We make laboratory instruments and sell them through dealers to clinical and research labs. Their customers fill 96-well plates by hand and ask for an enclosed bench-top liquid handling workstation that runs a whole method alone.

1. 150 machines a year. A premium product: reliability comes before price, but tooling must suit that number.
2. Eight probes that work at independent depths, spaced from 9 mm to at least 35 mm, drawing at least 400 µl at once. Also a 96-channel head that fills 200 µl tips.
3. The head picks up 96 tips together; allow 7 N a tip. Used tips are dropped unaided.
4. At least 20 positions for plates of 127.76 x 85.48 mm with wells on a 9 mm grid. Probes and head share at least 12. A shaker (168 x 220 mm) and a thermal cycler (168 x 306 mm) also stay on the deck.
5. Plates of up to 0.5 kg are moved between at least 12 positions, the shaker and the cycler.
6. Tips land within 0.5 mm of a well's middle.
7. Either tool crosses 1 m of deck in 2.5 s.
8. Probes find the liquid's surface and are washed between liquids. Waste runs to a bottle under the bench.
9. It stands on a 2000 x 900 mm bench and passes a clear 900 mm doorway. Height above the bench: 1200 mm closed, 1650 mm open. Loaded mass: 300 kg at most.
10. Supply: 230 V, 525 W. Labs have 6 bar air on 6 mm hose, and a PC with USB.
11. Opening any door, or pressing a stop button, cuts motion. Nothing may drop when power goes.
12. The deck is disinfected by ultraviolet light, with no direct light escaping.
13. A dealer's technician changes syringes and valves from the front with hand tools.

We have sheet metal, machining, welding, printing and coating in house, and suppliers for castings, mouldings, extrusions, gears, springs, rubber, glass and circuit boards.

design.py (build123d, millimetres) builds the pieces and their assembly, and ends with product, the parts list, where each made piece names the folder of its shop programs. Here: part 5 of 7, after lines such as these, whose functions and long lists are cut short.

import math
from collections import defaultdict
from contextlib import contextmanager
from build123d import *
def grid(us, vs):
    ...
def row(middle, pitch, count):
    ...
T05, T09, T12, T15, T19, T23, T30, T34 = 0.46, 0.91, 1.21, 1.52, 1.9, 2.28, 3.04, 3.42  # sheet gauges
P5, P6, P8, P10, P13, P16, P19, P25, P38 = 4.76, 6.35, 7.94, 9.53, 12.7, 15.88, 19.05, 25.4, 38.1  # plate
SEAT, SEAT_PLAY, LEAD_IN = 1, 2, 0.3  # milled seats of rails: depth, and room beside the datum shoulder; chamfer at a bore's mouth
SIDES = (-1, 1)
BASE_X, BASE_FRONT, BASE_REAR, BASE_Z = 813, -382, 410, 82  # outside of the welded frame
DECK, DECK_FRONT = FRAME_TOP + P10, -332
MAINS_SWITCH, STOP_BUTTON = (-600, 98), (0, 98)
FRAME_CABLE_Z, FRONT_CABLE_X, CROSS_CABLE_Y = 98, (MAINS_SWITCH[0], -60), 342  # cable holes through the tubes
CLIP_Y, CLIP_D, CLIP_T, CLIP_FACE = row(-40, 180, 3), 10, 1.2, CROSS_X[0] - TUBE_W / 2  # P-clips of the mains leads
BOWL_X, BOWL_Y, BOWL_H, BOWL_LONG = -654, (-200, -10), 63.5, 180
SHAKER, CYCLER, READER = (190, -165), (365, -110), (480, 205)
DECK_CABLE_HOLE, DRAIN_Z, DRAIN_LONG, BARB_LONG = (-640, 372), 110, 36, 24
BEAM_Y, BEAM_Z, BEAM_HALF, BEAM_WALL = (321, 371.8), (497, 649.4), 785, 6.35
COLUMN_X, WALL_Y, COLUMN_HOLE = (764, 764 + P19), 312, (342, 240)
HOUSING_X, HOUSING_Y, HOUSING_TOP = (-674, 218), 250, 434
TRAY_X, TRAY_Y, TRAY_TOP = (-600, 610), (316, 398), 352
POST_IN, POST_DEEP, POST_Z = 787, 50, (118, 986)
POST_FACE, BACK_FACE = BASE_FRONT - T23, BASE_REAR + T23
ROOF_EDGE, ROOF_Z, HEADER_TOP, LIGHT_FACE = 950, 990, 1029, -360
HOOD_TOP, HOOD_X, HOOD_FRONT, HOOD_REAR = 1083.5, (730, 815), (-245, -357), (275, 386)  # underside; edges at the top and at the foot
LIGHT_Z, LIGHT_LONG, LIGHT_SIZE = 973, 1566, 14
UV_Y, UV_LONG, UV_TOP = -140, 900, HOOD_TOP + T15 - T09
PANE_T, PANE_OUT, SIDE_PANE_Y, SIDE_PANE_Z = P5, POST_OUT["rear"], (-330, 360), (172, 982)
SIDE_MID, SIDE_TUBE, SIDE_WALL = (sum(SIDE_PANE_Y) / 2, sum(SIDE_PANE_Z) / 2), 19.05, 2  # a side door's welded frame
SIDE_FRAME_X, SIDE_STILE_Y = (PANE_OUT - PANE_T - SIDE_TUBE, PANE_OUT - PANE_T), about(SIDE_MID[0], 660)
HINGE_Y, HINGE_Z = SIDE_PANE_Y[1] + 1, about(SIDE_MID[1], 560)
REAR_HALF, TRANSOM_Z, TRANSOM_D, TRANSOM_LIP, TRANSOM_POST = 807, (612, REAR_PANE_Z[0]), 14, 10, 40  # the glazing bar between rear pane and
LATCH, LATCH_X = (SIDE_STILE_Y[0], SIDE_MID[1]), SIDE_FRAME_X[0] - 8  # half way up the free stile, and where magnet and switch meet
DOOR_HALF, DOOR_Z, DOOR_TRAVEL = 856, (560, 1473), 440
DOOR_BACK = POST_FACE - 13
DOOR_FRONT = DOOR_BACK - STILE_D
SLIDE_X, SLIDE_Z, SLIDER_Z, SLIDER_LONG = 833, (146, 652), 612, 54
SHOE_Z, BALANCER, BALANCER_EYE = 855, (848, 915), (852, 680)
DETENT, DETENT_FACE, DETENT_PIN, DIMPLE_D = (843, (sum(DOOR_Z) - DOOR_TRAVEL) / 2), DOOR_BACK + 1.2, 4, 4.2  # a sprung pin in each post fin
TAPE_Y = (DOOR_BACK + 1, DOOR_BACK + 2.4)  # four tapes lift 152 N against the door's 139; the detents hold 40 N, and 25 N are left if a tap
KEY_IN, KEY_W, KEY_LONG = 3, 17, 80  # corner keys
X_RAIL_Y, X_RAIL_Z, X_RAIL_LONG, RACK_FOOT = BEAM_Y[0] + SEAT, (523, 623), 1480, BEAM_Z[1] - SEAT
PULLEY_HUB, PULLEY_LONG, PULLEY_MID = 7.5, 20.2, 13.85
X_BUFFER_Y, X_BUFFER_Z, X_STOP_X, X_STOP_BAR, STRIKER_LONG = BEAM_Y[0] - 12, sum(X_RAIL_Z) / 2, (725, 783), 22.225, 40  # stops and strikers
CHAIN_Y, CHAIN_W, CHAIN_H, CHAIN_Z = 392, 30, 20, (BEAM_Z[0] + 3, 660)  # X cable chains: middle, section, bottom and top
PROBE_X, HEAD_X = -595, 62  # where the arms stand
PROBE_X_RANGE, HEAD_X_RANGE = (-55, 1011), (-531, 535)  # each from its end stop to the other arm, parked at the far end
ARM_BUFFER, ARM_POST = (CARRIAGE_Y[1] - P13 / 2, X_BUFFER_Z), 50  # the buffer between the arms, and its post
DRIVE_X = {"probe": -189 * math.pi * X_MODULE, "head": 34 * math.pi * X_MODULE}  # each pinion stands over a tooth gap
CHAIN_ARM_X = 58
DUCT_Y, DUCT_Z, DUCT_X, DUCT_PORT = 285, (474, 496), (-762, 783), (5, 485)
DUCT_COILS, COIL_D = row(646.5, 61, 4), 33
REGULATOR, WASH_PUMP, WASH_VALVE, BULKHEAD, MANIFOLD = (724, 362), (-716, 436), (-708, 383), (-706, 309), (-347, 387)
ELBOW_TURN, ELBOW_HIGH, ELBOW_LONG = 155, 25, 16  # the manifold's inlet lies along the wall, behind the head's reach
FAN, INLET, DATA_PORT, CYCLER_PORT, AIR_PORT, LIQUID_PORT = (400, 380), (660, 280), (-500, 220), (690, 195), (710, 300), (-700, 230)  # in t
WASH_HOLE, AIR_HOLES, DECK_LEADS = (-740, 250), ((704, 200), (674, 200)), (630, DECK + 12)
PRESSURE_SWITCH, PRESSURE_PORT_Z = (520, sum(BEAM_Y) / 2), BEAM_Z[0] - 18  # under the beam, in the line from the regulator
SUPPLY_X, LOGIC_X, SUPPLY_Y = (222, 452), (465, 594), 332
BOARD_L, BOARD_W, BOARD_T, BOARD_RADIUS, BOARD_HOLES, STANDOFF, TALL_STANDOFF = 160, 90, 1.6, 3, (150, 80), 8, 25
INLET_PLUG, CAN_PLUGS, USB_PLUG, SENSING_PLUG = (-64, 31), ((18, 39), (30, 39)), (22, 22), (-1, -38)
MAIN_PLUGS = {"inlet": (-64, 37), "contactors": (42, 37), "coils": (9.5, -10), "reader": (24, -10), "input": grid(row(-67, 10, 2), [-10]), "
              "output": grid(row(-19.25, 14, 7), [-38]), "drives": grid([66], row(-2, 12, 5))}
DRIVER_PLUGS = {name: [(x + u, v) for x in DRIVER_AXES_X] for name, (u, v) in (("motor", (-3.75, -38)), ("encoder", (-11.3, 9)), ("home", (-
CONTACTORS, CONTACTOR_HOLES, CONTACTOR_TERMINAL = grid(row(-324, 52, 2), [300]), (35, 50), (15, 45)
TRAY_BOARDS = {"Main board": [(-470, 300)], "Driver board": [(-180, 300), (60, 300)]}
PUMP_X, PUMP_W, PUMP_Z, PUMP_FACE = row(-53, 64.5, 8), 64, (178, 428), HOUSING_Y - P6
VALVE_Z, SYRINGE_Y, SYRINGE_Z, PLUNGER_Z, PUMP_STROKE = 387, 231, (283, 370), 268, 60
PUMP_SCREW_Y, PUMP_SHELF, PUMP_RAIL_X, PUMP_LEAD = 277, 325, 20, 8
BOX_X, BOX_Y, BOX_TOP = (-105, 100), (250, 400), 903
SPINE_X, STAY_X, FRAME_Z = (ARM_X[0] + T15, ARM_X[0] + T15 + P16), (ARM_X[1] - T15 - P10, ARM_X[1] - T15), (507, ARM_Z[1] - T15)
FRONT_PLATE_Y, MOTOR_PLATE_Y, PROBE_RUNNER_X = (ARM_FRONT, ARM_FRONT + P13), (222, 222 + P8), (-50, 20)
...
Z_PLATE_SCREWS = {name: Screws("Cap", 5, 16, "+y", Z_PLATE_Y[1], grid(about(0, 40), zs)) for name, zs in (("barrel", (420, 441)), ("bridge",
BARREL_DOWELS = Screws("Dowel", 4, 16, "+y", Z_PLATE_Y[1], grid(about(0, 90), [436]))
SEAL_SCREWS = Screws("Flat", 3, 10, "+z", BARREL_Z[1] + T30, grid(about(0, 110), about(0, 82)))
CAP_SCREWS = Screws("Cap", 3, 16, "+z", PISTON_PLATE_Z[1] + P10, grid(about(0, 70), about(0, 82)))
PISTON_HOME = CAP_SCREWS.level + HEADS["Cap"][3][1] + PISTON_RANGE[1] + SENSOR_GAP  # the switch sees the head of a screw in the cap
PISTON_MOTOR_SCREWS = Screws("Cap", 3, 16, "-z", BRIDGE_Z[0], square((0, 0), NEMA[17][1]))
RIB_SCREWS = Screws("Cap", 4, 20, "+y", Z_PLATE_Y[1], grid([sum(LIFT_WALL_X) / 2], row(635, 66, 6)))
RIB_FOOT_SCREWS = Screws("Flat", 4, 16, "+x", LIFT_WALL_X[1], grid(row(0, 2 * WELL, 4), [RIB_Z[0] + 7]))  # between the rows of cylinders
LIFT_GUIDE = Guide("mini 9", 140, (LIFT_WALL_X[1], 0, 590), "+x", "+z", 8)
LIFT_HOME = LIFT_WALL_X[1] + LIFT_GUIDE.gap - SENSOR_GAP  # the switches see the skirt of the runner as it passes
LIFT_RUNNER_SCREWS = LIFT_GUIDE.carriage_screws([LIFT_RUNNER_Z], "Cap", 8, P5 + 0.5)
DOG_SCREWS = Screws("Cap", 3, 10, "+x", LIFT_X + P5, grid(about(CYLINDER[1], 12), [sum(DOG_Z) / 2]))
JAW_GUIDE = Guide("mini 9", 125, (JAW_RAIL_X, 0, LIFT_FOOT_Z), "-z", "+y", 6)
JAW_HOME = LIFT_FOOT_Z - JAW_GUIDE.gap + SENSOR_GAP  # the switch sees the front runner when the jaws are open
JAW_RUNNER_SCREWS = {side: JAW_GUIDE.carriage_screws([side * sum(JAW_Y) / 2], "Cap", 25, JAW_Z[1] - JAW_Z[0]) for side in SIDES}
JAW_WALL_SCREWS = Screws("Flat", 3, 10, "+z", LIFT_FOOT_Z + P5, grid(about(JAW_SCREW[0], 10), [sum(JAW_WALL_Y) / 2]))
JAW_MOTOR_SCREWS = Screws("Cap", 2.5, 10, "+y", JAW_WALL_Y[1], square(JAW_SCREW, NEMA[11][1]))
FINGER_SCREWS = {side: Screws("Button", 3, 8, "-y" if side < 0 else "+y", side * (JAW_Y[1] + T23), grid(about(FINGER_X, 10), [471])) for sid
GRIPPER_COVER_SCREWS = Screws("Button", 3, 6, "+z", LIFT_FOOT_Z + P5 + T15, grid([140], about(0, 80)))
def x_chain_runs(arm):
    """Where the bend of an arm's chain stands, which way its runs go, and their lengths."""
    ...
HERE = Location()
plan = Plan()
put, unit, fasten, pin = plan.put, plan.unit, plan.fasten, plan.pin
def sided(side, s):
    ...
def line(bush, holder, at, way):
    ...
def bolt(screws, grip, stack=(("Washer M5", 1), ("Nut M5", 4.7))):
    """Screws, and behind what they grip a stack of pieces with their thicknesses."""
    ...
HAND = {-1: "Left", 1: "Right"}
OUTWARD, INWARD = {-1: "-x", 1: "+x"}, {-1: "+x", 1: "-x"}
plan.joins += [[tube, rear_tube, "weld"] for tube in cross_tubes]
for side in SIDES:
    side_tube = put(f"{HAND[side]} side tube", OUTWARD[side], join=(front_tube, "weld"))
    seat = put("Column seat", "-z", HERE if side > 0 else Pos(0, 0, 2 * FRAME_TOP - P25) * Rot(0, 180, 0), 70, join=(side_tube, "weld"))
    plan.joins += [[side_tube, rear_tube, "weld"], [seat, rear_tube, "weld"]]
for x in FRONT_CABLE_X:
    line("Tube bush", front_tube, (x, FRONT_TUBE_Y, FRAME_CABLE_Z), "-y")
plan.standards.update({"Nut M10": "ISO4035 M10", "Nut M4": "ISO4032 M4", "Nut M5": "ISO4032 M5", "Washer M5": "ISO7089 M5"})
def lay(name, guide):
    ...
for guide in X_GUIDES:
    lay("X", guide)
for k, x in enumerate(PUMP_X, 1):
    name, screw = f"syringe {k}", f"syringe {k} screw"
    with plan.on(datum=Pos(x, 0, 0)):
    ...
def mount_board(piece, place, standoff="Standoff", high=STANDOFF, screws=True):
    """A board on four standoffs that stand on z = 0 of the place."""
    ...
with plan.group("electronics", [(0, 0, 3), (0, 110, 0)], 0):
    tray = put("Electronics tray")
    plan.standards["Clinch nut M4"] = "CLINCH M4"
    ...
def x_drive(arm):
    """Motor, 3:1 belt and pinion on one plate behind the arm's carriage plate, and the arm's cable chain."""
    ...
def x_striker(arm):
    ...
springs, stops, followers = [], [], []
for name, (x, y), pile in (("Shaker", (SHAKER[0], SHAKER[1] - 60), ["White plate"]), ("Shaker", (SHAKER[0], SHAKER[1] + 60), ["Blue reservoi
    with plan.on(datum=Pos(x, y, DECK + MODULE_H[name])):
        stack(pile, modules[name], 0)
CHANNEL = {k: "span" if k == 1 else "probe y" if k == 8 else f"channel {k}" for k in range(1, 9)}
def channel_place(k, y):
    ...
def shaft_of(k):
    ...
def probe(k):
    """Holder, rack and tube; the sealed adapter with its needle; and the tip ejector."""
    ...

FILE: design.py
def channel(k):
    """One channel: block, probe and pinion, and the carrier that holds them on a rail."""
    lift, wheel, level, rail = f"probe z {k}", f"pinion {k}", SHAFT_Z[(k - 1) // 2], (8 - k) % 4
    with plan.on(CHANNEL[k], channel_place(k, PROBE_Y[k - 1])):
        body = put("Channel block")
        for (piece, x), (way, z) in grid((("Rack bush", RACK_X), ("Probe tube bush", 0)), (("-z", NOSE_Z), ("+z", BLOCK_Z[1] - BUSH_LONG))):
            put(piece, way, Pos(x, 0, z), 15, join=(body, "press"))
        with plan.on(lift), plan.group(f"probe {k}", "-z", 440):
            rack, rod = probe(k)
        put("Drag plunger", "+x", pose((DRAG_X, 0, DRAG_Z), "+x"), 30)
        pinions[k] = put("Probe pinion", "+y", pose((-SHAFT_X, 0, level), "+y"), 15, wheel)
        put("Pinion keeper", "+y", pose((-SHAFT_X, BLOCK_T / 2 - KEEPER_T, level), "+y"), 10, join=(body, "press"))
        plan.joint(lift, "slide", CHANNEL[k], (RACK_X, 0, BLOCK_Z[0] + 10), "+z", range=PROBE_Z_RANGE)
        plan.joint(wheel, "hinge", CHANNEL[k], (-SHAFT_X, 0, level), "+y")
    with plan.on(CHANNEL[k], Pos(0, PROBE_Y[k - 1], PROBE_RAIL_Z[rail]) * Rot(180 * (k == 1), 0, 0)):
        tee = put("Sled" if k in (1, 8) else "Channel carrier", "-x")
        fasten(CARRIER_SCREWS)
        put("Probe Y runner", "-x", pose((SPINE_X[1] - SEAT, 0, 0), "+x"), 20)
        fasten(CARRIER_RUNNER_SCREWS)
        if k in (1, 8):
            lead_nuts[k] = put("Probe Y nut", "+y", pose((Y_SCREW[0], BLOCK_T / 2, NUT_REACH), "+y"), 25)
            fasten(Y_NUT_SCREWS)
        if k == 8:
            pin(Y_FLAG, tee)
    plan.couple(wheel, lift, [pinions[k], rack], ratio=-360 / (math.pi * Z_MODULE * Z_TEETH))
    followers.append({"joint": f"ejector {k}", "between": [rod, body], "toward": 1})


needles, pinions, lead_nuts, z_motors, links = {}, {}, {}, {}, defaultdict(list)
with plan.on("probe x", Pos(PROBE_X, 0, 0)), plan.group("probe arm", "-x", 330):
    plan.joint("probe x", "slide", "frame", (PROBE_RUNNER_X[0], BEAM_Y[0] - 10, X_RAIL_Z[0]), "+x", range=PROBE_X_RANGE, after={"head x": HEAD_X_RANGE[1]})
    plan.joint("probe y", "slide", "probe x", (SPINE_X[1] + 5, LAST_PROBE_Y, PROBE_RAIL_Z[0]), "+y", range=PROBE_Y_RANGE)
    for k in range(1, 8):
        ends = {"range": [7 * (PROBE_PITCH - PITCH_RANGE[1]), 7 * (PROBE_PITCH - PITCH_RANGE[0])]} if k == 1 else {}
        plan.joint(CHANNEL[k], "slide", "probe y", (SPINE_X[1] + 5, PROBE_Y[k - 1], PROBE_RAIL_Z[(8 - k) % 4]), "+y", **ends)
    put("Probe carriage plate")
    put("X runner", "+y", [guide.carriage(x) for guide in X_GUIDES for x in PROBE_RUNNER_X])
    fasten(*PROBE_X_SCREWS)
    strikers = [x_striker("probe")]
    with plan.group("probe frame", "-y", 60):
        motor_plate = put("Motor plate")
        for k in range(1, 9):
            with plan.group(f"z motor {k}", "+y", 45), plan.on(datum=pose(spot("y", shaft_of(k), MOTOR_PLATE_Y[1]), "-y", "-z" if k % 2 else "+z")):
                z_motors[k] = unit([("Probe motor", "probe x"), ("Probe rotor", f"shaft {k}")], "+z")
                with plan.on(f"shaft {k}", Pos(0, 0, MOTOR_PLATE_Y[1] - COUPLER_Y[1])):
                    put("Coupler", "+z", travel=20)
                    fasten(COUPLER_SCREWS)
        y_motor, span_motor = (unit([("Probe Y motor", "probe x"), ("Probe Y rotor", body)], "+y", pose(spot("y", at, MOTOR_PLATE_Y[1]), "-y", "-z"), 580) for body, at in (("probe y screw", Y_SCREW), ("span screw", SPAN_SCREW)))
        fasten(Z_MOTOR_SCREWS, Y_MOTOR_SCREWS)
        put("Home sensor", "-y", pose(spot("y", Y_SENSOR, Y_HOME), "+y"), 20)
        put("Spine", "-x")
        pin(SPINE_DOWELS[1], motor_plate)
        fasten(SPINE_SCREWS[1])
        for guide in PROBE_GUIDES:
            lay("Probe Y", guide)
        for k in range(8, 0, -1):
            with plan.group(f"channel {k}", "-y", 580):
                channel(k)
        for k in range(1, 9):
            x, z = shaft_of(k)
            with plan.on(f"shaft {k}"):
                shaft = put("Square shaft", "-y", Pos(x, 0, z), 560)
                put("Shaft journal", "-y", pose((x, SHAFT_Y[0], z), "+y"), 15, join=(shaft, "glue"))
            plan.joint(f"shaft {k}", "hinge", "probe x", (x, MOTOR_PLATE_Y[1] + 10, z), "+y" if k % 2 else "-y")
            plan.couple(f"shaft {k}", f"pinion {k}", [shaft, pinions[k]], ratio=1)
            plan.drive(f"probe z {k}", z_motors[k], 25, 37, 300)
        with plan.group("front plate", "-y", 30):
            front_plate = put("Front plate")
            put("Screw bush", "+y", [pose(spot("y", at, FRONT_PLATE_Y[1] - 8), "+y") for at in (Y_SCREW, SPAN_SCREW)], 15, join=(front_plate, "press"))
        pin(SPINE_DOWELS[0], front_plate)
        put("Stay", "+x")
        fasten(SPINE_SCREWS[0], *STAY_SCREWS)

        # The lazy tongs share out the span between the two driven channels: two crossed links turn on each block's edge, and their ends are pinned to the neighbours'.
        rise = math.sqrt(LINK_ARM**2 - (PROBE_PITCH / 2) ** 2)
        for k, y in enumerate(PROBE_Y, 1):
            with plan.on(CHANNEL[k]):
                put("Link spacer", "+x", pose((BLOCK_HALF, y, LINK_Z), "+x"), 20)
                for layer, x, lean in (("inner", LINK_X, 1), ("outer", LINK_X + T19, -1)):
                    toward = Vector(0, PROBE_PITCH / 2, lean * rise) * (-1 if k == 8 else 1)
                    plan.joint(f"{layer} link {k}", "hinge", CHANNEL[k], (x + 1, y, LINK_Z), "+x")
                    with plan.on(f"{layer} link {k}", Plane((x, y, LINK_Z), x_dir=toward, z_dir=(1, 0, 0)).location):
                        link = plan.copy(f"{layer.title()} {'end link' if k in (1, 8) else 'link'}")
                        eyes = [plan.copy("Link bush", Pos(end * LINK_ARM, 0, 0)) for end in ((0,) if layer == "inner" else (0, 1) if k in (1, 8) else (-1, 0, 1))]
                    links[layer].append(link)
                    links[layer + " bushes"] += eyes
                    plan.joins += [[eye, link, "press"] for eye in eyes]
        for layer in links.values():
            plan.step(layer, "+x", 20)
        for k, y in enumerate(PROBE_Y, 1):
            put("Centre pivot", "+x", pose((BLOCK_HALF, y, LINK_Z), "+x"), 20, CHANNEL[k])
            for lean, inner, outer in ((1, k, k + 1), (-1, k + 1, k)) if k < 8 else ():
                at = (LINK_X + T19, y + PROBE_PITCH / 2, LINK_Z + lean * rise)
                put("End pivot", "+x", pose(at, "+x"), 15, f"inner link {inner}")
                plan.loops.append({"between": [f"inner link {inner}", f"outer link {outer}"], "at": plan.point(at), "axis": WAYS["+x"]})
    fasten(ARM_ROOT_SCREWS)
    for side in SIDES:
        put(f"{HAND[side]} arm cover", OUTWARD[side], travel=130)
        fasten(COVER_TOP_SCREWS[side], COVER_SIDE_SCREWS[side])
    put("Arm nose", "-y")
    put("Nose strip", "-y")
    fasten(NOSE_SCREWS, STRIP_SCREWS)
    plan.joint("probe y screw", "hinge", "probe x", spot("y", Y_SCREW, MOTOR_PLATE_Y[1] + 10), "+y")
    plan.joint("span screw", "hinge", "probe x", spot("y", SPAN_SCREW, MOTOR_PLATE_Y[1] + 10), "+y")
plan.couple("probe y screw", "probe y", [y_motor[1], lead_nuts[8]], ratio=-360 / Y_LEAD, unit=True)
plan.couple("span screw", "span", [span_motor[1], lead_nuts[1]], ratio=-360 / Y_LEAD, unit=True)
plan.drive("probe y", y_motor, 50, 75, 400)
plan.drive("span", span_motor, 50, 75, 400, **{"with": "probe y"})
x_drive("probe")
with plan.on("probe x", Pos(PROBE_X, 0, 0)):
    with plan.group("board box", "+z", 270):
        put("Box back")
        place = pose(spot("y", BOX_BOARD, BOX_Y[1] - 2 - T15), "-y")
        mount_board("Driver board", place, screws=False)
        mount_board("Driver board", place * Pos(0, 0, STANDOFF + BOARD_T), "Tall standoff", TALL_STANDOFF, False)
        mount_board("Sensing board", place * Pos(0, 0, STANDOFF + TALL_STANDOFF + 2 * BOARD_T), "Tall standoff", TALL_STANDOFF)
        put("Board box", travel=120)
        fasten(*BOX_BACK_SCREWS)
    fasten(*BOX_SCREWS)

# ---- Head arm
def gripper():
    put("Home sensor", "+x", [pose(spot("x", at, LIFT_HOME), "-x") for at in LIFT_SENSORS], 30)
    lay("Lift", LIFT_GUIDE)
    put("Lift runner", "+z", LIFT_GUIDE.carriage(LIFT_RUNNER_Z), 45, "gripper lift")
    with plan.on("gripper lift"):
        with plan.group("gripper", "+x", 60):
            put("Lift arm")
            put("Lift dog", "-x")
            fasten(DOG_SCREWS)
            lay("Jaw", JAW_GUIDE)
            with plan.group("jaw motor", "-z", 50):
                put("Jaw wall")
                motor = unit([("Jaw motor", "gripper lift"), ("Jaw rotor", "jaw screw")], "-y", pose(spot("y", JAW_SCREW, JAW_WALL_Y[0]), "+y", "+z"), 70)
                fasten(JAW_MOTOR_SCREWS)
            fasten(JAW_WALL_SCREWS)
            nuts = {}
            for side, name, way in ((-1, "jaws", "-y"), (1, "rear jaw", "+y")):
                turn = HERE if side > 0 else Pos(2 * FINGER_X, 0, 0) * Rot(0, 0, 180)
                with plan.on(name), plan.group(name, way, 45):
                    put("Jaw", place=Pos(0, (side - 1) * sum(JAW_Y) / 2, 0))
                    put("Jaw runner", "+z", JAW_GUIDE.carriage(side * sum(JAW_Y) / 2), 15)
                    fasten(JAW_RUNNER_SCREWS[side])
                    nuts[side] = put("Jaw nut", way, pose(spot("y", JAW_SCREW, side * JAW_Y[1]), way), 15)
                    fingers.append(put("Finger", way, turn, 15))
                    put("Finger pad", "-y" if side > 0 else "+y", turn, 15, join=(fingers[-1], "glue"))
                    fasten(FINGER_SCREWS[side])
            put("Gripper cover", travel=90)
            fasten(GRIPPER_COVER_SCREWS)
        put("Shim washer", "+x", [at * Pos(0, 0, -0.5) for at in LIFT_RUNNER_SCREWS.places], 10)
        fasten(LIFT_RUNNER_SCREWS)
    cylinder = unit([("Lift cylinder", "head z"), ("Lift rod", "gripper lift")], "+z", Pos(*CYLINDER, BRIDGE_Z[1]), 45)
    plan.joint("gripper lift", "slide", "head z", (LIFT_WALL_X[1] + 4, 0, LIFT_RUNNER_Z), "+z", range=[-LIFT_STROKE, 0])
    plan.joint("jaws", "slide", "gripper lift", (JAW_RAIL_X, -sum(JAW_Y) / 2, LIFT_FOOT_Z - 4), "+y", range=[0, JAW_STROKE])
    plan.joint("rear jaw", "slide", "gripper lift", (JAW_RAIL_X, sum(JAW_Y) / 2, LIFT_FOOT_Z - 4), "+y")
    plan.joint("jaw screw", "hinge", "gripper lift", spot("y", JAW_SCREW, 0), "+y")
    plan.couple("jaw screw", "jaws", [motor[1], nuts[-1]], ratio=-360 / JAW_LEAD, unit=True)
    plan.couple("rear jaw", "jaw screw", [nuts[1], motor[1]], ratio=JAW_LEAD / 360, unit=True)
    plan.drive("gripper lift", cylinder, 34, 38, 100)
    plan.drive("jaws", motor, 20, 35, 30)


def pipetting_head():
    with plan.group("cylinders", "-y", 40):
        barrel = put("Cylinder block")
        mandrels.extend(put("Mandrel", "-z", [Pos(x, y, BARREL_Z[0]) for x, y in CHANNELS], 10, join=(barrel, "press")))
        put("Piston seal", "+z", [Pos(x, y, BARREL_Z[1] - SEAL_DEEP / 2) for x, y in CHANNELS], 5)
        put("Seal plate")
        fasten(SEAL_SCREWS)
        stripper = put("Stripper plate", "-z", travel=25, body="stripper")
        coils = put("Stripper spring", "+z", [Pos(x, y, STRIP_SPRING_Z[0]) for x, y in STRIP_RODS], 35, "stripper")
        rods = put("Stripper rod", "+z", [Pos(x, y, BARREL_Z[0]) for x, y in STRIP_RODS], 75, "stripper")
        springs.extend({"copy": coil, "from": ["head z", plan.point((x, y, STRIP_SPRING_Z[0]))], "to": ["stripper", plan.point((x, y, STRIP_SPRING_Z[1]))]} for coil, (x, y) in zip(coils, STRIP_RODS))
        put("Piston rod", "+z", [Pos(x, y, BARREL_Z[1] - 10) for x, y in PISTON_RODS], 20)
        with plan.on("pistons"), plan.group("pistons", "+z", 125):
            plate = put("Piston plate")
            put("Piston bush", "+z", [Pos(x, y, PISTON_PLATE_Z[0]) for x, y in PISTON_RODS], 15, join=(plate, "press"))
            put("Piston", "+z", [Pos(x, y, PISTON_LOW) for x, y in CHANNELS], 62)
            put("Piston cap", travel=20)
            fasten(CAP_SCREWS)
        with plan.group("bridge", "+z", 30):
            put("Bridge")
            put("Home sensor", "-z", Pos(*PISTON_SENSOR, PISTON_HOME), 20)
            motor = unit([("Piston motor", "head z", pose((0, 0, BRIDGE_Z[1]), "-z", "-x")), ("Piston rotor", "piston nut", Pos(0, 0, BRIDGE_Z[1] + 5))], "+z")
            fasten(PISTON_MOTOR_SCREWS)
        screw = put("Piston screw", "+z", Pos(0, 0, PISTON_PLATE_Z[1] + P10), 125, "pistons")
    pin(BARREL_DOWELS, barrel)
    fasten(Z_PLATE_SCREWS["barrel"], Z_PLATE_SCREWS["bridge"])
    plan.joint("pistons", "slide", "head z", (*PISTON_RODS[0], PISTON_PLATE_Z[1]), "+z", range=PISTON_RANGE)
    plan.joint("piston nut", "hinge", "head z", (0, 0, BRIDGE_Z[1] + 20), "+z")
    plan.joint("stripper", "slide", "head z", (*STRIP_RODS[0], BARREL_Z[0] + 12), "+z", range=[PISTON_RANGE[0] + 0.5, 0])
    plan.couple("piston nut", "pistons", [motor[1], screw], ratio=-360 / PISTON_LEAD, unit=True)
    plan.drive("pistons", motor, 300, 420, 20)
    followers.append({"joint": "stripper", "between": [rods[0], plate], "toward": 1})
    stops.append({"joint": "stripper", "at": 0, "between": [stripper, barrel]})


def head():
    """The Z slide with its ball screw, and the pipetting head and gripper that it carries."""
    plan.joint("head z", "slide", "head y", (Z_RAIL_X, BACK_Y[0] - 6, Z_RUNNERS[0]), "+z", range=[-HEAD_STROKE, 0])
    back_plate = put("Back plate")
    put("Home sensor", "+y", pose(spot("y", Z_SENSOR, Z_HOME), "+y"), 25)
    for guide in Z_GUIDES:
        lay("Z", guide)
    with plan.on("head z"), plan.group("z slide", "-z", 400):
        put("Z plate")
        put("Z runner", "+y", [guide.carriage(z) for guide in Z_GUIDES for z in Z_RUNNERS])
        fasten(*Z_RUNNER_SCREWS)
        put("Z nut block", "-y")
        nut = put("Z nut", "+z", Pos(0, Z_SCREW_Y, Z_NUT_Z[1]), 40)
        fasten(Z_PLATE_SCREWS["nut"], Z_NUT_SCREWS)
        pipetting_head()
        put("Z rib", "-x")
        put("Lift wall", "+x")
        fasten(*RIB_SCREWS.both(), *RIB_FOOT_SCREWS.both())
        gripper()
    on_screw, on_motor = (pose((0, y, Z_BEARING_Z[1] + 26), "-z", "-y") for y in (Z_SCREW_Y, Z_MOTOR_Y))
    with plan.group("z drive", "+z", 400):
        housing = put("Z bearing block")
        rings = [unit([("Z bearing outer ring", "head y"), ("Z bearing inner ring", "z screw")], "+z", Pos(0, Z_SCREW_Y, Z_BEARING_Z[1] - k * Z_RING), 20) for k in (2, 1)]
        screw = put("Z screw", "-z", Pos(0, Z_SCREW_Y, 0) * Rot(0, 0, 90), 70, "z screw")
        plan.joins += [join for outer, inner in rings for join in ([outer, housing, "press"], [inner, screw, "press"])]
        put("Bearing shim", "+z", Pos(0, Z_SCREW_Y, Z_BEARING_Z[1]), 30, "z screw")
        put("Z lock nut", "+z", Pos(0, Z_SCREW_Y, Z_BEARING_Z[1] + Z_SHIM), 30, "z screw")
        with plan.group("z motor", "+z", 40):
            put("Z motor plate")
            motor = unit([("Brake motor", "head y", pose((0, Z_MOTOR_Y, Z_BEARING_Z[1]), "+z", "+y")), ("Brake rotor", "z motor", pose((0, Z_MOTOR_Y, Z_BEARING_Z[1]), "+z", "+y"))], "-z")
            bolt(LIFT_MOTOR_SCREWS, 5 + P5)  # left slack until the belt is on
        fasten(Z_TOP_SCREWS)
        wheels = []
        for place, body in ((on_screw, "z screw"), (on_motor, "z motor")):
            wheels.append(put("Small pulley", "+z", place, 25, body))
            with plan.on(body, place):
                fasten(PULLEY_SCREWS)
        belt = plan.copy("Z belt", on_screw * Pos(0, 0, PULLEY_MID))
        plan.steps.append({"put": [belt], "in_place": "wound"})
    fasten(Z_BLOCK_SCREWS)
    plan.joint("z screw", "hinge", "head y", (0, Z_SCREW_Y, Z_BEARING_Z[1] - Z_RING), "+z")
    plan.joint("z motor", "hinge", "head y", (0, Z_MOTOR_Y, Z_BEARING_Z[1] - 10), "+z")
    plan.couple("z screw", "head z", [screw, nut], ratio=-360 / Z_LEAD, unit=True)
    plan.couple("z motor", "z screw", wheels[::-1], belt=belt)
    plan.drive("head z", motor, 800, 1200, 100, brake=True)
    place = pose(spot("y", HEAD_BOARD, BACK_Y[1]), "+y", "-x")
    mount_board("Driver board", place, screws=False)
    mount_board("Board guard", place * Pos(0, 0, STANDOFF + BOARD_T), "Tall standoff", TALL_STANDOFF - BOARD_T + T15)
    put("Air valve", "+y")
    put("Chain strap", "+y")
    put("Boom chain bracket", "-y")
    fasten(AIR_VALVE_SCREWS, CHAIN_STRAP_SCREWS, Y_CHAIN_END_SCREWS)
    return back_plate


fingers, mandrels, AT_HEAD = [], [], Pos(0, HEAD_Y, 0)
with plan.on("head x", Pos(HEAD_X, 0, 0)), plan.group("head arm", "+x", 950):
    plan.joint("head x", "slide", "frame", (HEAD_RUNNER_X[0], BEAM_Y[0] - 10, X_RAIL_Z[0]), "+x", range=HEAD_X_RANGE, after={"probe x": PROBE_X_RANGE[0]})
    plan.joint("head y", "slide", "head x", (BOOM_X[0] - 6, HEAD_Y + Y_RUNNERS[0], Y_RAIL_Z[0]), "+y", range=HEAD_Y_RANGE)
    put("Head carriage plate")
    put("Buffer post", "-x", pose(spot("x", ARM_BUFFER, HEAD_PLATE_X), "-x"), 16)
    put("X buffer", "-x", pose(spot("x", ARM_BUFFER, HEAD_PLATE_X - ARM_POST), "-x"), 12)
    put("X runner", "+y", [guide.carriage(x) for guide in X_GUIDES for x in HEAD_RUNNER_X])
    fasten(*HEAD_X_SCREWS)
    strikers.append(x_striker("head"))
    pin(BOOM_DOWELS, put("Boom", "-y"))
    fasten(BOOM_ROOT_SCREWS)
    for guide in BOOM_GUIDES:
        lay("Boom", guide)
    with plan.on("head y", AT_HEAD), plan.group("y slide", "-y", 220):
        put("Y plate")
        put("Boom runner", "+x", [Pos(0, -HEAD_Y, 0) * guide.carriage(HEAD_Y + y) for guide in BOOM_GUIDES for y in Y_RUNNERS])
        put("Nut arm", "+x")
        boom_nut = put("Boom nut", "+y", pose(spot("y", BOOM_SCREW, NUT_ARM_Y[1]), "+y"), 40)
        fasten(*Y_RUNNER_SCREWS, NUT_ARM_SCREWS, BOOM_NUT_SCREWS)
    with plan.group("y bush", "+x", 80):
        rear_mount = put("Rear mount")
        put("Screw bush", "-y", pose(spot("y", BOOM_SCREW, MOUNT_Y[1]), "+y"), 15, join=(rear_mount, "press"))
        put("Home sensor", "+y", pose(spot("y", BOOM_SENSOR, BOOM_HOME), "+y"), 35)
    with plan.group("y motor", "-y", 600):
        put("Front mount")
        boom_motor = unit([("Boom motor", "head x"), ("Boom rotor", "head y screw")], "-y", pose(spot("y", BOOM_SCREW, MOUNT_Y[0]), "+y"), 490)
        fasten(BOOM_MOTOR_SCREWS)
    fasten(*MOUNT_SCREWS)
    plan.joint("head y screw", "hinge", "head x", spot("y", BOOM_SCREW, MOUNT_Y[0] - 10), "+y")
    with plan.on("head y", AT_HEAD):
        with plan.group("head", "-x", 220):
            back_plate = head()
        pin(BACK_PLATE_DOWELS, back_plate)
        fasten(BACK_PLATE_SCREWS)
        put("Home sensor", "+z", Pos(*JAW_SENSOR, JAW_HOME), 15, "gripper lift")
        put("Head cover", "-y", travel=200)
        put("Crown", "-y", travel=200)
        put("Crown lid", travel=180)
        fasten(*HEAD_COVER_SCREWS, *CROWN_SCREWS.both(), CROWN_LID_SCREWS)
    with plan.group("boom tray", "+x", 90):
        boom_tray = put("Boom tray")
        for at in (BOOM_SOCKET, BOOM_HOME_HOLE):
            line("Tray bush", boom_tray, (*at, TRAY_Z), "+z")
        put("Boom chain", "+z", pose((Y_CHAIN_X, Y_CHAIN_BEND, TRAY_Z), "+z", "+y"))
        fasten(Y_CHAIN_FIX_SCREWS)
    fasten(BOOM_TRAY_SCREWS)
    put("Boom cover", "+x", travel=90)
    fasten(BOOM_COVER_SCREWS)
plan.couple("head y screw", "head y", [boom_motor[1], boom_nut], ratio=-360 / BOOM_LEAD, unit=True)
plan.drive("head y", boom_motor, 150, 250, 400)
x_drive("head")
for side, striker, joint, end in zip(SIDES, strikers, ("probe x", "head x"), (PROBE_X_RANGE[0], HEAD_X_RANGE[1])):
    with plan.group(f"x stop {HAND[side]}", OUTWARD[side], 120):
        put("X stop", place=HERE if side > 0 else Pos(0, 0, 2 * X_BUFFER_Z) * Rot(0, 180, 0))
        end_buffer = put("X buffer", INWARD[side], pose((side * X_STOP_X[0], X_BUFFER_Y, X_BUFFER_Z), INWARD[side]), 12)
    fasten(sided(side, X_STOP_SCREWS))
    stops.append({"joint": joint, "at": end, "between": [striker, end_buffer]})

# ---- Enclosure
for side in SIDES:
    for end, way in (("front", "-y"), ("rear", "+y")):
        flip = HERE if side > 0 else Pos(0, 2 * POST_BLOCK_SCREWS[end].centres[0][0], 0) * Rot(0, 0, 180)
        put(f"{end.title()} post block", OUTWARD[side], flip)
        fasten(sided(side, POST_BLOCK_SCREWS[end]))
        put(f"{HAND[side]} {end} post", way)
        fasten(sided(side, POST_SCREWS[end]))
    put(f"{HAND[side]} roof rail", "+z")
    fasten(sided(side, SIDE_RAIL_SCREWS))
put("Bar gusset", "-y", [Pos(0, 2 * POST_FACE - T15, 0) * Rot(0, 0, 180), HERE], 20)
put("Cross bar", "-y")
fasten(*BAR_SCREWS.both())
with plan.group("header", "-y", 60):
    put("Header")
    put("Light bar", "-y")
    fasten(LIGHT_SCREWS)
fasten(*HEADER_SCREWS.both())
put("Rear rail", "+y")
fasten(*REAR_RAIL_SCREWS.both())

# ---- Front door: the corner keys are bonded in; it is lowered into its tracks
sliders, door_buffers = [], []
for side in SIDES:
    put("Door track", "-y", Pos(side * SLIDE_X, 0, 0))
    fasten(sided(side, SLIDE_SCREWS))
    door_buffers.append(put("Door buffer", "-y", pose((side * DOOR_BUFFER[0], POST_FACE, DOOR_BUFFER[1]), "-y"), 15))
    put("Door sensor", "-y", pose((side * DOOR_SENSOR[0], DOOR_SENSOR_Y, DOOR_SENSOR[1]), "+y"), 35)
    put("Lock nut M8", "+y", pose((side * DOOR_SENSOR[0], BASE_FRONT, DOOR_SENSOR[1]), "+y"), 35)
    put("Door balancer", "+y", Pos(side * BALANCER[0], BASE_FRONT, BALANCER[1]), 70)
    fasten(sided(side, BALANCER_SCREWS))
door_middle = sum(DOOR_Z) / 2


def corner_key(side, end):
    at = (side * (DOOR_HALF - KEY_IN), DOOR_FRONT + 2.1 + P8 / 2, DOOR_Z[end] + (-KEY_IN if end else KEY_IN))
    return Plane(at, x_dir=(-side, 0, 0), z_dir=(0, -side if end else side, 0)).location

with plan.on("door"), plan.group("door", [(0, 0, 70), (0, -100, 0)], 0):
    bottom_rail = put("Door rail", place=Pos(0, DOOR_FRONT, DOOR_Z[0]))
    stiles = []
    for side in SIDES:
        key = put("Corner key", OUTWARD[side], corner_key(side, 0), KEY_LONG, join=(bottom_rail, "glue"))
        left = Pos((side - 1) * SLIDE_X, 0, 0)
        with plan.group(f"stile {HAND[side]}", "+z", KEY_LONG + 20):
            stiles.append(put("Door stile", place=Pos(side * DOOR_HALF, DOOR_FRONT, door_middle) * Rot(0, -90 * side, 0), join=(key, "glue")))
            put("Slot nut", "-z", Pos(side * SLIDE_X, 0, 0), 80)
            sliders.append(put("Door slider", "+y", left, 20))
            fasten(sided(side, SLIDER_SCREWS))
            put("Door shoe", "+z", left, DOOR_Z[1] - SHOE_Z + 30, "frame")
            put("Balancer eye", "+y", pose((side * BALANCER_EYE[0], EYE_SCREWS.level, BALANCER_EYE[1]), "+y", "-x"), 15)
            fasten(sided(side, EYE_SCREWS))
            put("Door target", "+y", pose((side * DOOR_TARGET[0], DOOR_BACK, DOOR_TARGET[1]), "+y"), 12)
    put("Door pane", "+z", travel=900)
    put("Door handle", "-y", travel=20)
    fasten(HANDLE_SCREWS)
    with plan.group("door head", "+z", KEY_LONG + 20):
        top_rail = put("Door rail", place=Pos(0, DOOR_FRONT, DOOR_Z[1]) * Rot(0, 180, 0))
        for side, stile in zip(SIDES, stiles):
            key = put("Corner key", OUTWARD[side], corner_key(side, 1), KEY_LONG, join=(top_rail, "glue"))
            plan.joins.append([key, stile, "glue"])
fasten(*SHOE_SCREWS.both())
door_stops = [fasten(s, travel=70)[0] for s in DOOR_STOP_SCREWS.both()]
for side, stile in zip(SIDES, stiles):
    for y in TAPE_Y:
        ends = [(side * BALANCER_EYE[0], y, z) for z in (BALANCER_EYE[1] + 12, BALANCER[1] - 6)]
        springs.append({"copy": put("Balancer tape", OUTWARD[side], Pos(ends[0]), 30), "from": ["door", ends[0]], "to": ["frame", ends[1]]})
    name, at = f"{HAND[side].lower()} detent", (side * DETENT[0], DETENT[1])
    _, detent_pin = unit([("Door detent", "frame"), ("Detent pin", name)], "+y", pose(spot("y", at, DETENT_FACE), "+y"), 30)
    put("Lock nut M8", "+y", pose(spot("y", at, BASE_FRONT), "+y"), 50)
    plan.joint(name, "slide", "frame", spot("y", at, DETENT_FACE + 5), "+y", range=[0, 1.8])
    followers.append({"joint": name, "between": [detent_pin, stile], "toward": -1})
plan.joint("door", "slide", "frame", (SLIDE_X, POST_FACE - 7, SLIDER_Z), "+z", range=[-DOOR_TRAVEL, 0], holds_by=[detent_pin, stile])
stops += [{"joint": "door", "at": 0, "between": [sliders[1], door_stops[0]]}, {"joint": "door", "at": -DOOR_TRAVEL, "between": [sliders[1], door_buffers[1]]}]

# ---- Side doors, roof and rear
for side in SIDES:
    name = f"{HAND[side].lower()} door"
    across = HERE if side > 0 else Pos(0, 2 * LATCH[0], 0) * Rot(0, 0, 180)
    switch = put("Door switch", OUTWARD[side], across)
    fasten(sided(side, LATCH_SCREWS))
    with plan.on(name), plan.group(name, OUTWARD[side], 60):
        with plan.on(datum=HERE if side > 0 else Pos(0, 0, 2 * SIDE_MID[1]) * Rot(0, 180, 0)):  # the frame is TIG welded in a jig
            front_stile = put("Side door front stile")
            rails = put("Side door rail", "+y", [HERE, Pos(0, 2 * SIDE_MID[0], 2 * SIDE_MID[1]) * Rot(180, 0, 0)])
            uprights = front_stile, put("Side door rear stile", "+y")
            plan.joins += [[rail, upright, "weld"] for rail, upright in grid(rails, uprights)]
        put("Side pane", OUTWARD[side], HERE if side > 0 else Pos(PANE_T - 2 * PANE_OUT, 0, 0))
        fasten(sided(side, SIDE_PANE_SCREWS))
        magnet = put("Door magnet", INWARD[side], across)
        fasten(sided(side, STRIKE_SCREWS))
        put("Knob", OUTWARD[side], pose(spot("x", KNOB_SCREWS.centres[0], side * PANE_OUT), OUTWARD[side]))
        fasten(sided(side, KNOB_SCREWS))
        for z in HINGE_Z:
            unit([("Hinge fixed leaf", "frame"), ("Hinge door leaf", name)], OUTWARD[side], Pos(side * PANE_OUT, HINGE_Y, z) * Rot(0, 90 - 90 * side, 0))
        fasten(sided(side, HINGE_PANE_SCREWS))
        put("Nut M4", INWARD[side], [pose(spot("x", c, side * SIDE_FRAME_X[0]), INWARD[side]) for c in HINGE_PANE_SCREWS.centres], 12)
    fasten(sided(side, HINGE_POST_SCREWS))
    plan.joint(name, "hinge", "frame", (side * (PANE_OUT + 4), HINGE_Y, HINGE_Z[0]), (0, 0, side), range=[0, 180])
    stops.append({"joint": name, "at": 0, "between": [magnet, switch]})
for slope, way in (("Left hood side", "-x"), ("Right hood side", "+x"), ("Hood front", "+z"), ("Hood rear", "+z")):
    put(slope, way, travel=110)
fasten(HOOD_FRONT_SCREWS, HOOD_REAR_SCREWS, *HOOD_SIDE_SCREWS.both())
with plan.group("lid", "+z", 110):
    put("Lid")
    put("UV shade", "-z")
    put("UV lamp", "-z", travel=100)
    fasten(UV_SCREWS)
fasten(LID_SCREWS)
on_beam = pose(spot("y", TRANSOM_POST_SCREWS.centres[0], BEAM_Y[1]), "+y")
put("Post shim", "+y", on_beam)
put("Transom post", "+y", on_beam * Pos(0, 0, BACK_FACE - BEAM_Y[1] - TRANSOM_POST))
put("Rear transom", "+y")
fasten(*TRANSOM_SCREWS.both(), TRANSOM_POST_SCREWS, travel=25)
put("Rear pane", [(0, 0, TRANSOM_LIP + 2), (0, 40, 0)])
fasten(REAR_PANE_SCREWS)
with plan.group("rear cover", "+y", 60):
    put("Rear cover")
    put("Fan", "-y", pose(spot("y", FAN, BACK_FACE), "-y"))
    put("Mains inlet", "+y", pose(spot("y", INLET, BACK_FACE + T15), "+y", "-x"))
    fasten(FAN_SCREWS, INLET_SCREWS)
    bolt(*EARTH_STUDS["cover"], EARTH_STACK)
    for piece, nut, at in (("Data port", "Port nut M22", DATA_PORT), ("Cycler port", "Port nut M22", CYCLER_PORT), ("Fluid port", "Port nut M14", AIR_PORT), ("Fluid port", "Port nut M14", LIQUID_PORT)):
        put(piece, "+y", pose(spot("y", at, BACK_FACE + T15), "+y"), 30)
        put(nut, "-y", pose(spot("y", at, BACK_FACE), "-y"), 30)
fasten(*REAR_COVER_SCREWS.both(), COVER_FLANGE_SCREWS)

# ================================ Cables, tubes and hoses ================================
LEAD, EARTH, FEP, BLUE_FEP, WHITE_HOSE, AIR = "black rubber", "#9bbf2a plastic", "#d9dce6 plastic", "#c3c8ff plastic", "white plastic", "#2a2c30 plastic"
BAY_Y, BAY_FLOOR, COLUMN_WAY_X, POST_WAY = 392, DECK + 14, 803, (806, 388)  # lanes of the loom
BOARD_Y, BOARD_Z = TRAY_Y[0] + T15 + STANDOFF + BOARD_T, TRAY_BOARDS["Main board"][0][1]
MAIN_X, PUMP_BOARD_X = TRAY_BOARDS["Main board"][0][0], [x for x, _ in TRAY_BOARDS["Driver board"]]
AT_PROBE, AT_BOOM, IN_HEAD = Pos(PROBE_X, 0, 0), Pos(HEAD_X, 0, 0), Pos(HEAD_X, HEAD_Y, 0)


def run(*corners, on="frame", at=HERE):
    return [(on, (at * Pos(corner)).position) for corner in corners]


def cable(d, finish, *runs, bend=0):
    """Follows the corners of its runs, round each on a radius of four diameters or `bend`."""
    corners = [corner for part in runs for corner in part]
    bodies, p = zip(*corners[:1], *(b for a, b in zip(corners, corners[1:]) if (b[1] - a[1]).length > 0.01))
    ways, room = [(b - a).normalized() for a, b in zip(p, p[1:])], [(b - a).length / 2 for a, b in zip(p, p[1:])]
    room[0], room[-1] = 2 * room[0], 2 * room[-1]
    points = [(bodies[0], p[0], ways[0])]
    for k in range(1, len(p) - 1):
        back = min((bend or 4 * d) * math.tan(math.radians(ways[k - 1].get_angle(ways[k]) / 2)), room[k - 1], room[k])
        points += [(bodies[k], p[k] - ways[k - 1] * back, ways[k - 1]), (bodies[k], p[k] + ways[k] * back, ways[k])]
    points.append((bodies[-1], p[-1], ways[-1]))
    points = points[:1] + [b for a, b in zip(points, points[1:]) if (b[1] - a[1]).length > 1]
    plan.cables.append({"d": d, "finish": finish, "through": [[body, [round(v, 1) for v in at], [round(v, 3) for v in way]] for body, at, way in points]})


def leaving(socket):
    """Where a lead leaves a board, as (right, down, height): at its socket, or over the lower edge from the side-entry inlet."""
    u, v = socket
    return [(u + 2, BOARD_W / 2 + out, 5) for out in (0, 9)] if socket == INLET_PLUG else [(u + 1.5, v, 0)]


def plug(board_x, socket, z, y=BAY_Y):
    """From a socket of a board in the bay, out to a lane."""
    start = [(board_x - u, BOARD_Y + h, BOARD_Z - v) for u, v, h in leaving(socket)]
    x, _, level = start[-1]
    return run(*start, (x, y, level), (x, y, z))


def tag(name, way):
    """The rim of an earth stud's tag, and a point further out."""
    screws, grip = EARTH_STUDS[name]
    middle = spot(screws.axis, screws.centres[0], screws.level - screws.out * (grip + 1.3))
    return run(middle + Vector(WAYS[way]) * 4.5, middle + Vector(WAYS[way]) * 16 - Vector(WAYS[screws.way]) * 2)


def through_column(side, y, z):
    """From the main board's lane out through a column."""
    return run((side * 680, BAY_Y - 6, z), (side * 730, y, z), (side * COLUMN_WAY_X, y, z))


def in_chain(arm, lane):
    """From under the tray's window, round the bend of an X chain, to its moving end."""
    bend, way, _, upper = x_chain_runs(arm)
    low, top, y = CHAIN_Z[0] + CHAIN_H / 2 + 1, CHAIN_Z[1] - CHAIN_H / 2, CHAIN_Y + lane
    turn = bend - way * (top - low) / 2
    rise = run((-way * 12, y, 440), (-way * 12, y, low), (bend - way * 29, y, low), (turn, y, low + 41))
    return rise + run((turn, y, top - 41), (bend - way * 29, y, top), on=f"{arm} x")


# ---- Mains, supplies and the base
(hole_x, hole_y), clip_x = DECK_CABLE_HOLE, CLIP_FACE - CLIP_T - CLIP_D / 2
inlet, motor_end, logic_end = (INLET[0], BACK_FACE + T15 - 38, INLET[1]), (SUPPLY_X[1] - 14, SUPPLY_Y + 28), (LOGIC_X[1] - 14, SUPPLY_Y + 22)
for dx, z, start in ((-2.5, BAY_FLOOR + 4, run(inlet, (inlet[0], 345, inlet[2]), (inlet[0], 345, BAY_FLOOR + 4), (inlet[0] - 30, BAY_Y + 8, BAY_FLOOR + 4))),
                     (2.5, BAY_FLOOR + 10, run((*logic_end, 195), (630, logic_end[1], 195), (630, BAY_Y + 8, BAY_FLOOR + 10)))):
    x, level = MAINS_SWITCH[0] + dx, FRAME_CABLE_Z + 0.92 * dx
    cable(4.5, LEAD, start, run((hole_x + dx, BAY_Y + 8, z), (hole_x + dx, hole_y, z), (hole_x + dx, hole_y, level), (clip_x, 200, level), (clip_x, -250, level), (x, -290, FRAME_CABLE_Z), (x, BASE_FRONT + 17, FRAME_CABLE_Z)))
cable(3, LEAD, run((*logic_end, 215), (615, logic_end[1], 215), (615, 382, 215), (458, 382, 215), (458, motor_end[1], 215), (*motor_end, 215)))
cable(2.5, EARTH, run((inlet[0] - 8, *inlet[1:]), (inlet[0] - 8, 360, inlet[2]), (inlet[0] - 40, 360, inlet[2] + 26)), tag("cover", "+z")[::-1])
cable(2.5, EARTH, tag("cover", "-x"), run((590, 400, 312), (205, 400, 312), (190, 340, 260)), tag("tray", "+z")[::-1])
cable(2.5, EARTH, tag("tray", "-z"), run((170, 360, BAY_FLOOR), (-600, 360, BAY_FLOOR), (hole_x - 2, hole_y + 5, BAY_FLOOR + 2), (hole_x - 2, hole_y + 5, 140)), tag("frame", "+y")[::-1])
cable(2.5, EARTH, tag("frame", "-y"), run((clip_x - 3.4, 200, FRAME_CABLE_Z), (clip_x - 3.4, -250, FRAME_CABLE_Z), (MAINS_SWITCH[0], -290, FRAME_CABLE_Z - 3.9), (MAINS_SWITCH[0], -350, FRAME_CABLE_Z - 3.9)), tag("skin", "-x")[::-1])
cable(5, LEAD, plug(MAIN_X, MAIN_PLUGS["inlet"], 222), run((470, BAY_Y, 222), (470, BAY_Y, 275), (458, motor_end[1] + 4, 275), (motor_end[0], motor_end[1] + 4, 275)))


def terminal(k, end, dx=0):
    """From the upper or the lower screws of a contactor, out to a lane."""
    x, z = CONTACTORS[k][0] + dx, CONTACTORS[k][1] + end * CONTACTOR_TERMINAL[0]
    return run((x, TRAY_Y[0] + T15 + CONTACTOR_TERMINAL[1], z), (x, 384, z))


for k in (0, 1):  # the drives' 24 V passes both contactors in series
    u, v = MAIN_PLUGS["contactors"]
    cable(4, LEAD, plug(MAIN_X, (u + 5 * k - 1.5, v), 256 - 5 * k, 384), run((CONTACTORS[k][0] - 6, 384, 256 - 5 * k)), terminal(k, -1, -6)[::-1])
cable(4, LEAD, terminal(0, 1, -6), terminal(1, 1, -6)[::-1])
cable(3, LEAD, plug(MAIN_X, MAIN_PLUGS["coils"], 335, 384), run((CONTACTORS[0][0] + 16, 384, 335)), terminal(0, 1, 16)[::-1])
cable(3, LEAD, terminal(0, -1, 16), terminal(1, -1, 16)[::-1])
x = FRONT_CABLE_X[1]
cable(3, LEAD, plug(MAIN_X, MAIN_PLUGS["loop"][0], 205), run((hole_x + 2, BAY_Y, 205), (hole_x + 2, hole_y - 5, 195), (hole_x + 2, hole_y - 5, FRAME_CABLE_Z), (hole_x + 2, CROSS_CABLE_Y, FRAME_CABLE_Z),
                                                             (x, CROSS_CABLE_Y, FRAME_CABLE_Z), (x, -356, FRAME_CABLE_Z), (STOP_BUTTON[0] - 7, -356, FRAME_CABLE_Z)))
cable(4, LEAD, plug(MAIN_X, USB_PLUG, 245, 355), run((DATA_PORT[0], 355, DATA_PORT[1]), (DATA_PORT[0], BACK_FACE + T15 - 22, DATA_PORT[1])))
cable(3, LEAD, plug(MAIN_X, MAIN_PLUGS["output"][5], 412), run((FAN[0] - 40, BAY_Y, 412)))
for k, x in enumerate(PUMP_BOARD_X):
    cable(5, LEAD, plug(MAIN_X, MAIN_PLUGS["drives"][k], 232 - 18 * k, 372), plug(x, INLET_PLUG, 232 - 18 * k, 372)[::-1])
    cable(3, LEAD, plug([MAIN_X, *PUMP_BOARD_X][k], CAN_PLUGS[k], 240, 355), plug(x, CAN_PLUGS[0], 240, 355)[::-1])

# ---- Enclosure: lamps, door switches and sensors come through the columns
for side in SIDES:
    x, (post_x, post_y) = side * COLUMN_WAY_X, POST_WAY
    riser = [(x, COLUMN_HOLE[0], 310), (side * post_x, post_y, 350), (side * post_x, post_y, 900), (side * post_x, 335, 930), (side * 770, 325, 930)]
    sockets = MAIN_PLUGS["loop"][3 + (side > 0)], MAIN_PLUGS["input"][side > 0], MAIN_PLUGS["loop"][1 + (side > 0)], MAIN_PLUGS["output"][3 + (side < 0)]
    lanes = [plug(MAIN_X, socket, z, BAY_Y - 6) + through_column(side, COLUMN_HOLE[0], z) for socket, z in zip(sockets, row(COLUMN_HOLE[1], 5, 4))]
    cable(3, LEAD, lanes[0], run((x, COLUMN_HOLE[0], DECK + 3), (x, -336, DECK + 3), (x, -336, DOOR_SENSOR[1]), (side * DOOR_SENSOR[0], -336, DOOR_SENSOR[1]), (side * DOOR_SENSOR[0], DOOR_SENSOR_Y + DOOR_SENSOR_LONG, DOOR_SENSOR[1])))
    sensor_x, inside_y, sensor_z = side * X_SENSOR[0], BEAM_Y[1] - 15, X_SENSOR[1]  # this lead runs in the hollow of the beam
    cable(3, LEAD, lanes[1], run((x, inside_y, COLUMN_HOLE[1] + 20), (x, inside_y, sensor_z), (sensor_x, inside_y, sensor_z), (sensor_x, X_HOME + 25, sensor_z)))
    latch_x = side * (POST_IN + T23 + LATCH_X) / 2
    cable(3, LEAD, lanes[2][:-1], run(*[(latch_x, y, z) for y, z in ((COLUMN_HOLE[0], COLUMN_HOLE[1] + 2.5), (300, DECK + 3), (-345, DECK + 3), (-345, LATCH[1] - 70), (LATCH[0], LATCH[1] - 45), (LATCH[0], LATCH[1] - 22))]))
    lamp = [(LIGHT_LONG / 2 - 20, 280, LIGHT_Z), (LIGHT_LONG / 2 - 20, LIGHT_FACE, LIGHT_Z)] if side > 0 else [(-690, 200, HOOD_TOP - 20), (-690, UV_Y, UV_TOP - 11), (-UV_LONG / 2, UV_Y, UV_TOP - 11)]
    cable(3, LEAD, lanes[3], run(*[(u - side * 5, v + 4, w + 4) for u, v, w in riser], *lamp))
(x, z), lane = DECK_LEADS, logic_end[1] + 3
cable(4, LEAD, run(*[(*p, z + 1.2) for p in ((SHAKER[0] + 40, SHAKER[1] + 110), (SHAKER[0] + 40, 47), (380, 47), (380, 240), (x - 3, 240), (x - 3, 340))], (x - 3, 340, 400), (x - 43, 382, 400)), plug(MAIN_X, MAIN_PLUGS["output"][6], 400, 382)[::-1])
cable(4, LEAD, run(*[(*p, z - 2.5) for p in ((400, CYCLER[1] + 150), (400, 250), (x, 250), (x, 328))], (CYCLER_PORT[0], 372, z), (CYCLER_PORT[0], 378, CYCLER_PORT[1]), (CYCLER_PORT[0], BACK_FACE + T15 - 22, CYCLER_PORT[1])))
cable(4, LEAD, run(*[(*p, z + 1.2) for p in ((READER[0], READER[1] + 12), (READER[0], 260), (x + 3, 260), (x + 3, lane))], (x + 3, lane, 247), (logic_end[0], lane, 247)))
cable(3, LEAD, run((x + 3, lane, 225), (x + 3, 378, 260), (x + 3, 378, 394)), plug(MAIN_X, MAIN_PLUGS["reader"], 394, 378)[::-1])  # the reader's serial pair branches off

# ---- Pumps and the system liquid
manifold_y = HOUSING_Y - 10
for k, x in enumerate(PUMP_X):
    board, axis, level, sensor_x = PUMP_BOARD_X[k // 4], 4 - k % 4, PUMP_SHELF + P5 + 35.5, x + PUMP_SENSOR[0]
    cable(3, LEAD, run((x, PUMP_SCREW_Y + 18, level), (x, 345, level)), plug(board, DRIVER_PLUGS["motor"][axis], level, 365)[::-1])
    cable(3, LEAD, run((x, HOUSING_Y + 34, VALVE_Z), (x, 345, VALVE_Z)), plug(board, DRIVER_PLUGS["valve"][axis], VALVE_Z, 372)[::-1])
    cable(3, LEAD, run((sensor_x, PUMP_SENSOR[1], PUMP_HOME + 25), (sensor_x, PUMP_SENSOR[1], 374), (sensor_x, 345, 374)), plug(board, DRIVER_PLUGS["home"][axis], 374, 358)[::-1])
    duct_y = (DUCT_Y + WALL_FACE) / 2
    cable(2, FEP, run((x, SYRINGE_Y, VALVE_Z + 24), (x + 6, SYRINGE_Y, 455), (x, duct_y, 452), (x, duct_y, DUCT_PORT[1]), (DUCT_PORT[0] + 2 * (k - 3.5), duct_y, DUCT_PORT[1])), bend=30)
    port = Vector(1, 0, 0).rotate(Axis.Y, -22.5 - 45 * k)
    outlet = Vector(MANIFOLD[0], manifold_y, MANIFOLD[1]) + port * 28
    low_way = [outlet + Vector(-40, -10, -22), (MANIFOLD[0] - 64, manifold_y + 4, 385), (MANIFOLD[0] - 64, manifold_y + 5, 445)] if k > 3 else []
    cable(2, FEP, run(outlet, outlet + port * 16, *low_way, (MANIFOLD[0] + 8 * k - 20, 250, 468), (x - 8, 255, 468 - k % 2 * 3), (x - 52, SYRINGE_Y + 5, 432), (x - 38, SYRINGE_Y - 4, VALVE_Z), (x - 25, SYRINGE_Y, VALVE_Z)), bend=30)
pump_y = WALL_FACE - 17
pump_low, (upper_x, upper_z), (lower_x, lower_z) = WASH_PUMP[1] - 32, WASH_VALVE, BULKHEAD
# The system liquid comes to the lower valve and leaves the upper one for the manifold: through the wash pump, or past it when the syringes draw.
cable(6, AIR, run((LIQUID_PORT[0], BACK_FACE - 20, LIQUID_PORT[1]), (LIQUID_PORT[0], 360, LIQUID_PORT[1]), (WASH_HOLE[0], 340, WASH_HOLE[1]), (WASH_HOLE[0], 240, WASH_HOLE[1]), (lower_x, 235, lower_z), (lower_x, WALL_FACE - 30, lower_z)))
cable(6, AIR, run((lower_x + 7, pump_y, lower_z + 16), (lower_x + 7, pump_y, 345), (-745, 262, 350), (-745, 262, 392), (WASH_PUMP[0] - 15, pump_y, 394), (WASH_PUMP[0] - 15, pump_y, pump_low)))
cable(6, AIR, run((WASH_PUMP[0] + 15, pump_y, pump_low), (upper_x + 7, pump_y, upper_z + 16)))
cable(10, AIR, run((upper_x - 28, WALL_FACE - 13, upper_z), (-782, WALL_FACE - 20, upper_z), (-782, 240, 245), (-762, 270, 245), (-770, WALL_FACE - 13, lower_z), (lower_x - 28, WALL_FACE - 13, lower_z)))
elbow = [Vector(MANIFOLD[0], HOUSING_Y - ELBOW_HIGH, MANIFOLD[1]) + Vector(reach, 0, 0).rotate(Axis.Y, -ELBOW_TURN) for reach in (ELBOW_LONG + 28, ELBOW_LONG)]
cable(7, WHITE_HOSE, run((upper_x, WALL_FACE - 30, upper_z), (upper_x, 240, upper_z), (-695, 240, 420), (-665, 260, 484), (-510, 260, 484), (-435, 243, 432), *elbow))
for y in BOWL_Y:  # each bowl drains downhill to its union, for the waste bottle under the bench
    cable(8, WHITE_HOSE, run((BOWL_X, y, DECK - BARB_LONG), (BOWL_X, y, DRAIN_Z + 4), (DRAIN_LONG - BASE_X + 30, y, DRAIN_Z), (DRAIN_LONG - BASE_X, y, DRAIN_Z)))
coils = []
for x in DUCT_COILS:  # spare length of tubing, coiled on the duct
    coils += [(x + u * COIL_D / 2, DUCT_Y - 1.5 - 0.6 * k, DUCT_PORT[1] + v * COIL_D / 2) for k, (u, v) in enumerate(((1, -1), (1, 1), (-1, 1), (-1, -1)))]
cable(2.5, WHITE_HOSE, run((DUCT_COILS[0] - COIL_D, DUCT_Y - 1.5, DUCT_PORT[1] - COIL_D / 2), *coils, (DUCT_COILS[-1] + COIL_D / 2, DUCT_Y - 3.5, DUCT_PORT[1] - COIL_D / 2)), bend=COIL_D / 2)
for k, (x, y, z) in enumerate(((WASH_PUMP[0], WALL_FACE + 52, WASH_PUMP[1]), (WASH_VALVE[0], WALL_FACE, WASH_VALVE[1]), (BULKHEAD[0], WALL_FACE, BULKHEAD[1]))):
    cable(3, LEAD, run((x, y, z), (x, BAY_Y - 10, z), (-620, BAY_Y - 10, 380 - 6 * k)), plug(MAIN_X, MAIN_PLUGS["output"][k], 380 - 6 * k, BAY_Y - 10)[::-1])

# ---- Air, and what the X chains carry
regulator_y, switch_x, switch_port = WALL_FACE - 24, PRESSURE_SWITCH[0], (PRESSURE_SWITCH[1], PRESSURE_PORT_Z)
cable(6, AIR, run((AIR_PORT[0], BACK_FACE - 20, AIR_PORT[1]), (AIR_PORT[0], 350, AIR_PORT[1]), (AIR_HOLES[0][0], 350, AIR_HOLES[0][1]), (AIR_HOLES[0][0], 270, AIR_HOLES[0][1]), (778, 275, 290), (778, regulator_y, REGULATOR[1]), (REGULATOR[0] + 32, regulator_y, REGULATOR[1])))
boom_end = DRIVE_X["head"] - HEAD_X - CHAIN_ARM_X - 35
chain_top, (chain_low, chain_high) = CHAIN_Z[1] - CHAIN_H / 2, (TRAY_Z + Y_CHAIN_H / 2 + 1, Y_CHAIN_TOP - Y_CHAIN_H / 2)
PLUG_HIGH, BOX_LANE = 19, (300, 796)  # leads lie this far over a board, under the next one; their lane in the probe arm's box


def box_plug(level, socket, z=BOX_LANE[1]):
    """From a socket of the probe arm's stack of boards, down to its lower edge."""
    y = BOX_Y[1] - 2 - T15 - STANDOFF - BOARD_T - level * (TALL_STANDOFF + BOARD_T)
    start = [(BOX_BOARD[0] + u, y - h, BOX_BOARD[1] - v) for u, v, h in leaving(socket)]
    x, _, height = start[-1]
    return run(*start, (x, y - PLUG_HIGH, height), (x, y - PLUG_HIGH, z), on="probe x", at=AT_PROBE)


def head_plug(socket):
    """From a socket of the head's board, up past its guard."""
    y = BACK_Y[1] + STANDOFF + BOARD_T
    start = [(HEAD_BOARD[0] - u, y + h, HEAD_BOARD[1] - v) for u, v, h in leaving(socket)]
    x, _, z = start[-1]
    return run(*start, (x, y + PLUG_HIGH, z), (x, y + PLUG_HIGH, 650), on="head y", at=IN_HEAD)


def onto_boom(lane):
    """From the head's X chain over the beam."""
    y = CHAIN_Y + lane
    return run((boom_end, y, chain_top), (boom_end, y, chain_low), (Y_CHAIN_X + lane, y, chain_low), on="head x", at=AT_BOOM)


def to_head(lane):
    """Round the boom's chain to the back of the head."""
    x, bend = Y_CHAIN_X + lane, Y_CHAIN_BEND - (chain_high - chain_low) / 2
    boom = run((x, Y_CHAIN_BEND - 29, chain_low), (x, bend, chain_low + 41), on="head x", at=AT_BOOM)
    return boom + run((x, bend, chain_high - 41), (x, Y_CHAIN_BEND - 29, chain_high), (x, HEAD_Y + 118 + lane, chain_high), (x - 60, HEAD_Y + 118 + lane, 760), on="head y", at=AT_BOOM)


def to_boom_motor(x, z, dx):
    """Along the boom's tray beside the chain, and down into the Y motor's socket."""
    end = BOOM_SOCKET[0] + dx, BOOM_SOCKET[1]
    return run((x, 225, z), (x, -275, z), (*end, z + 8), (*end, BOOM_SCREW[1] + 26), on="head x", at=AT_BOOM)


for d, lane, source, socket in ((6, -4, MAIN_PLUGS["drives"][2], INLET_PLUG), (3, -9, CAN_PLUGS[1], CAN_PLUGS[0])):
    y = CHAIN_Y + lane
    cable(d, LEAD, plug(MAIN_X, source, 440, y), in_chain("probe", lane), run((88, y, chain_top), (88, y, 740), (88, 368, BOX_LANE[1]), on="probe x", at=AT_PROBE), box_plug(0, socket)[::-1])
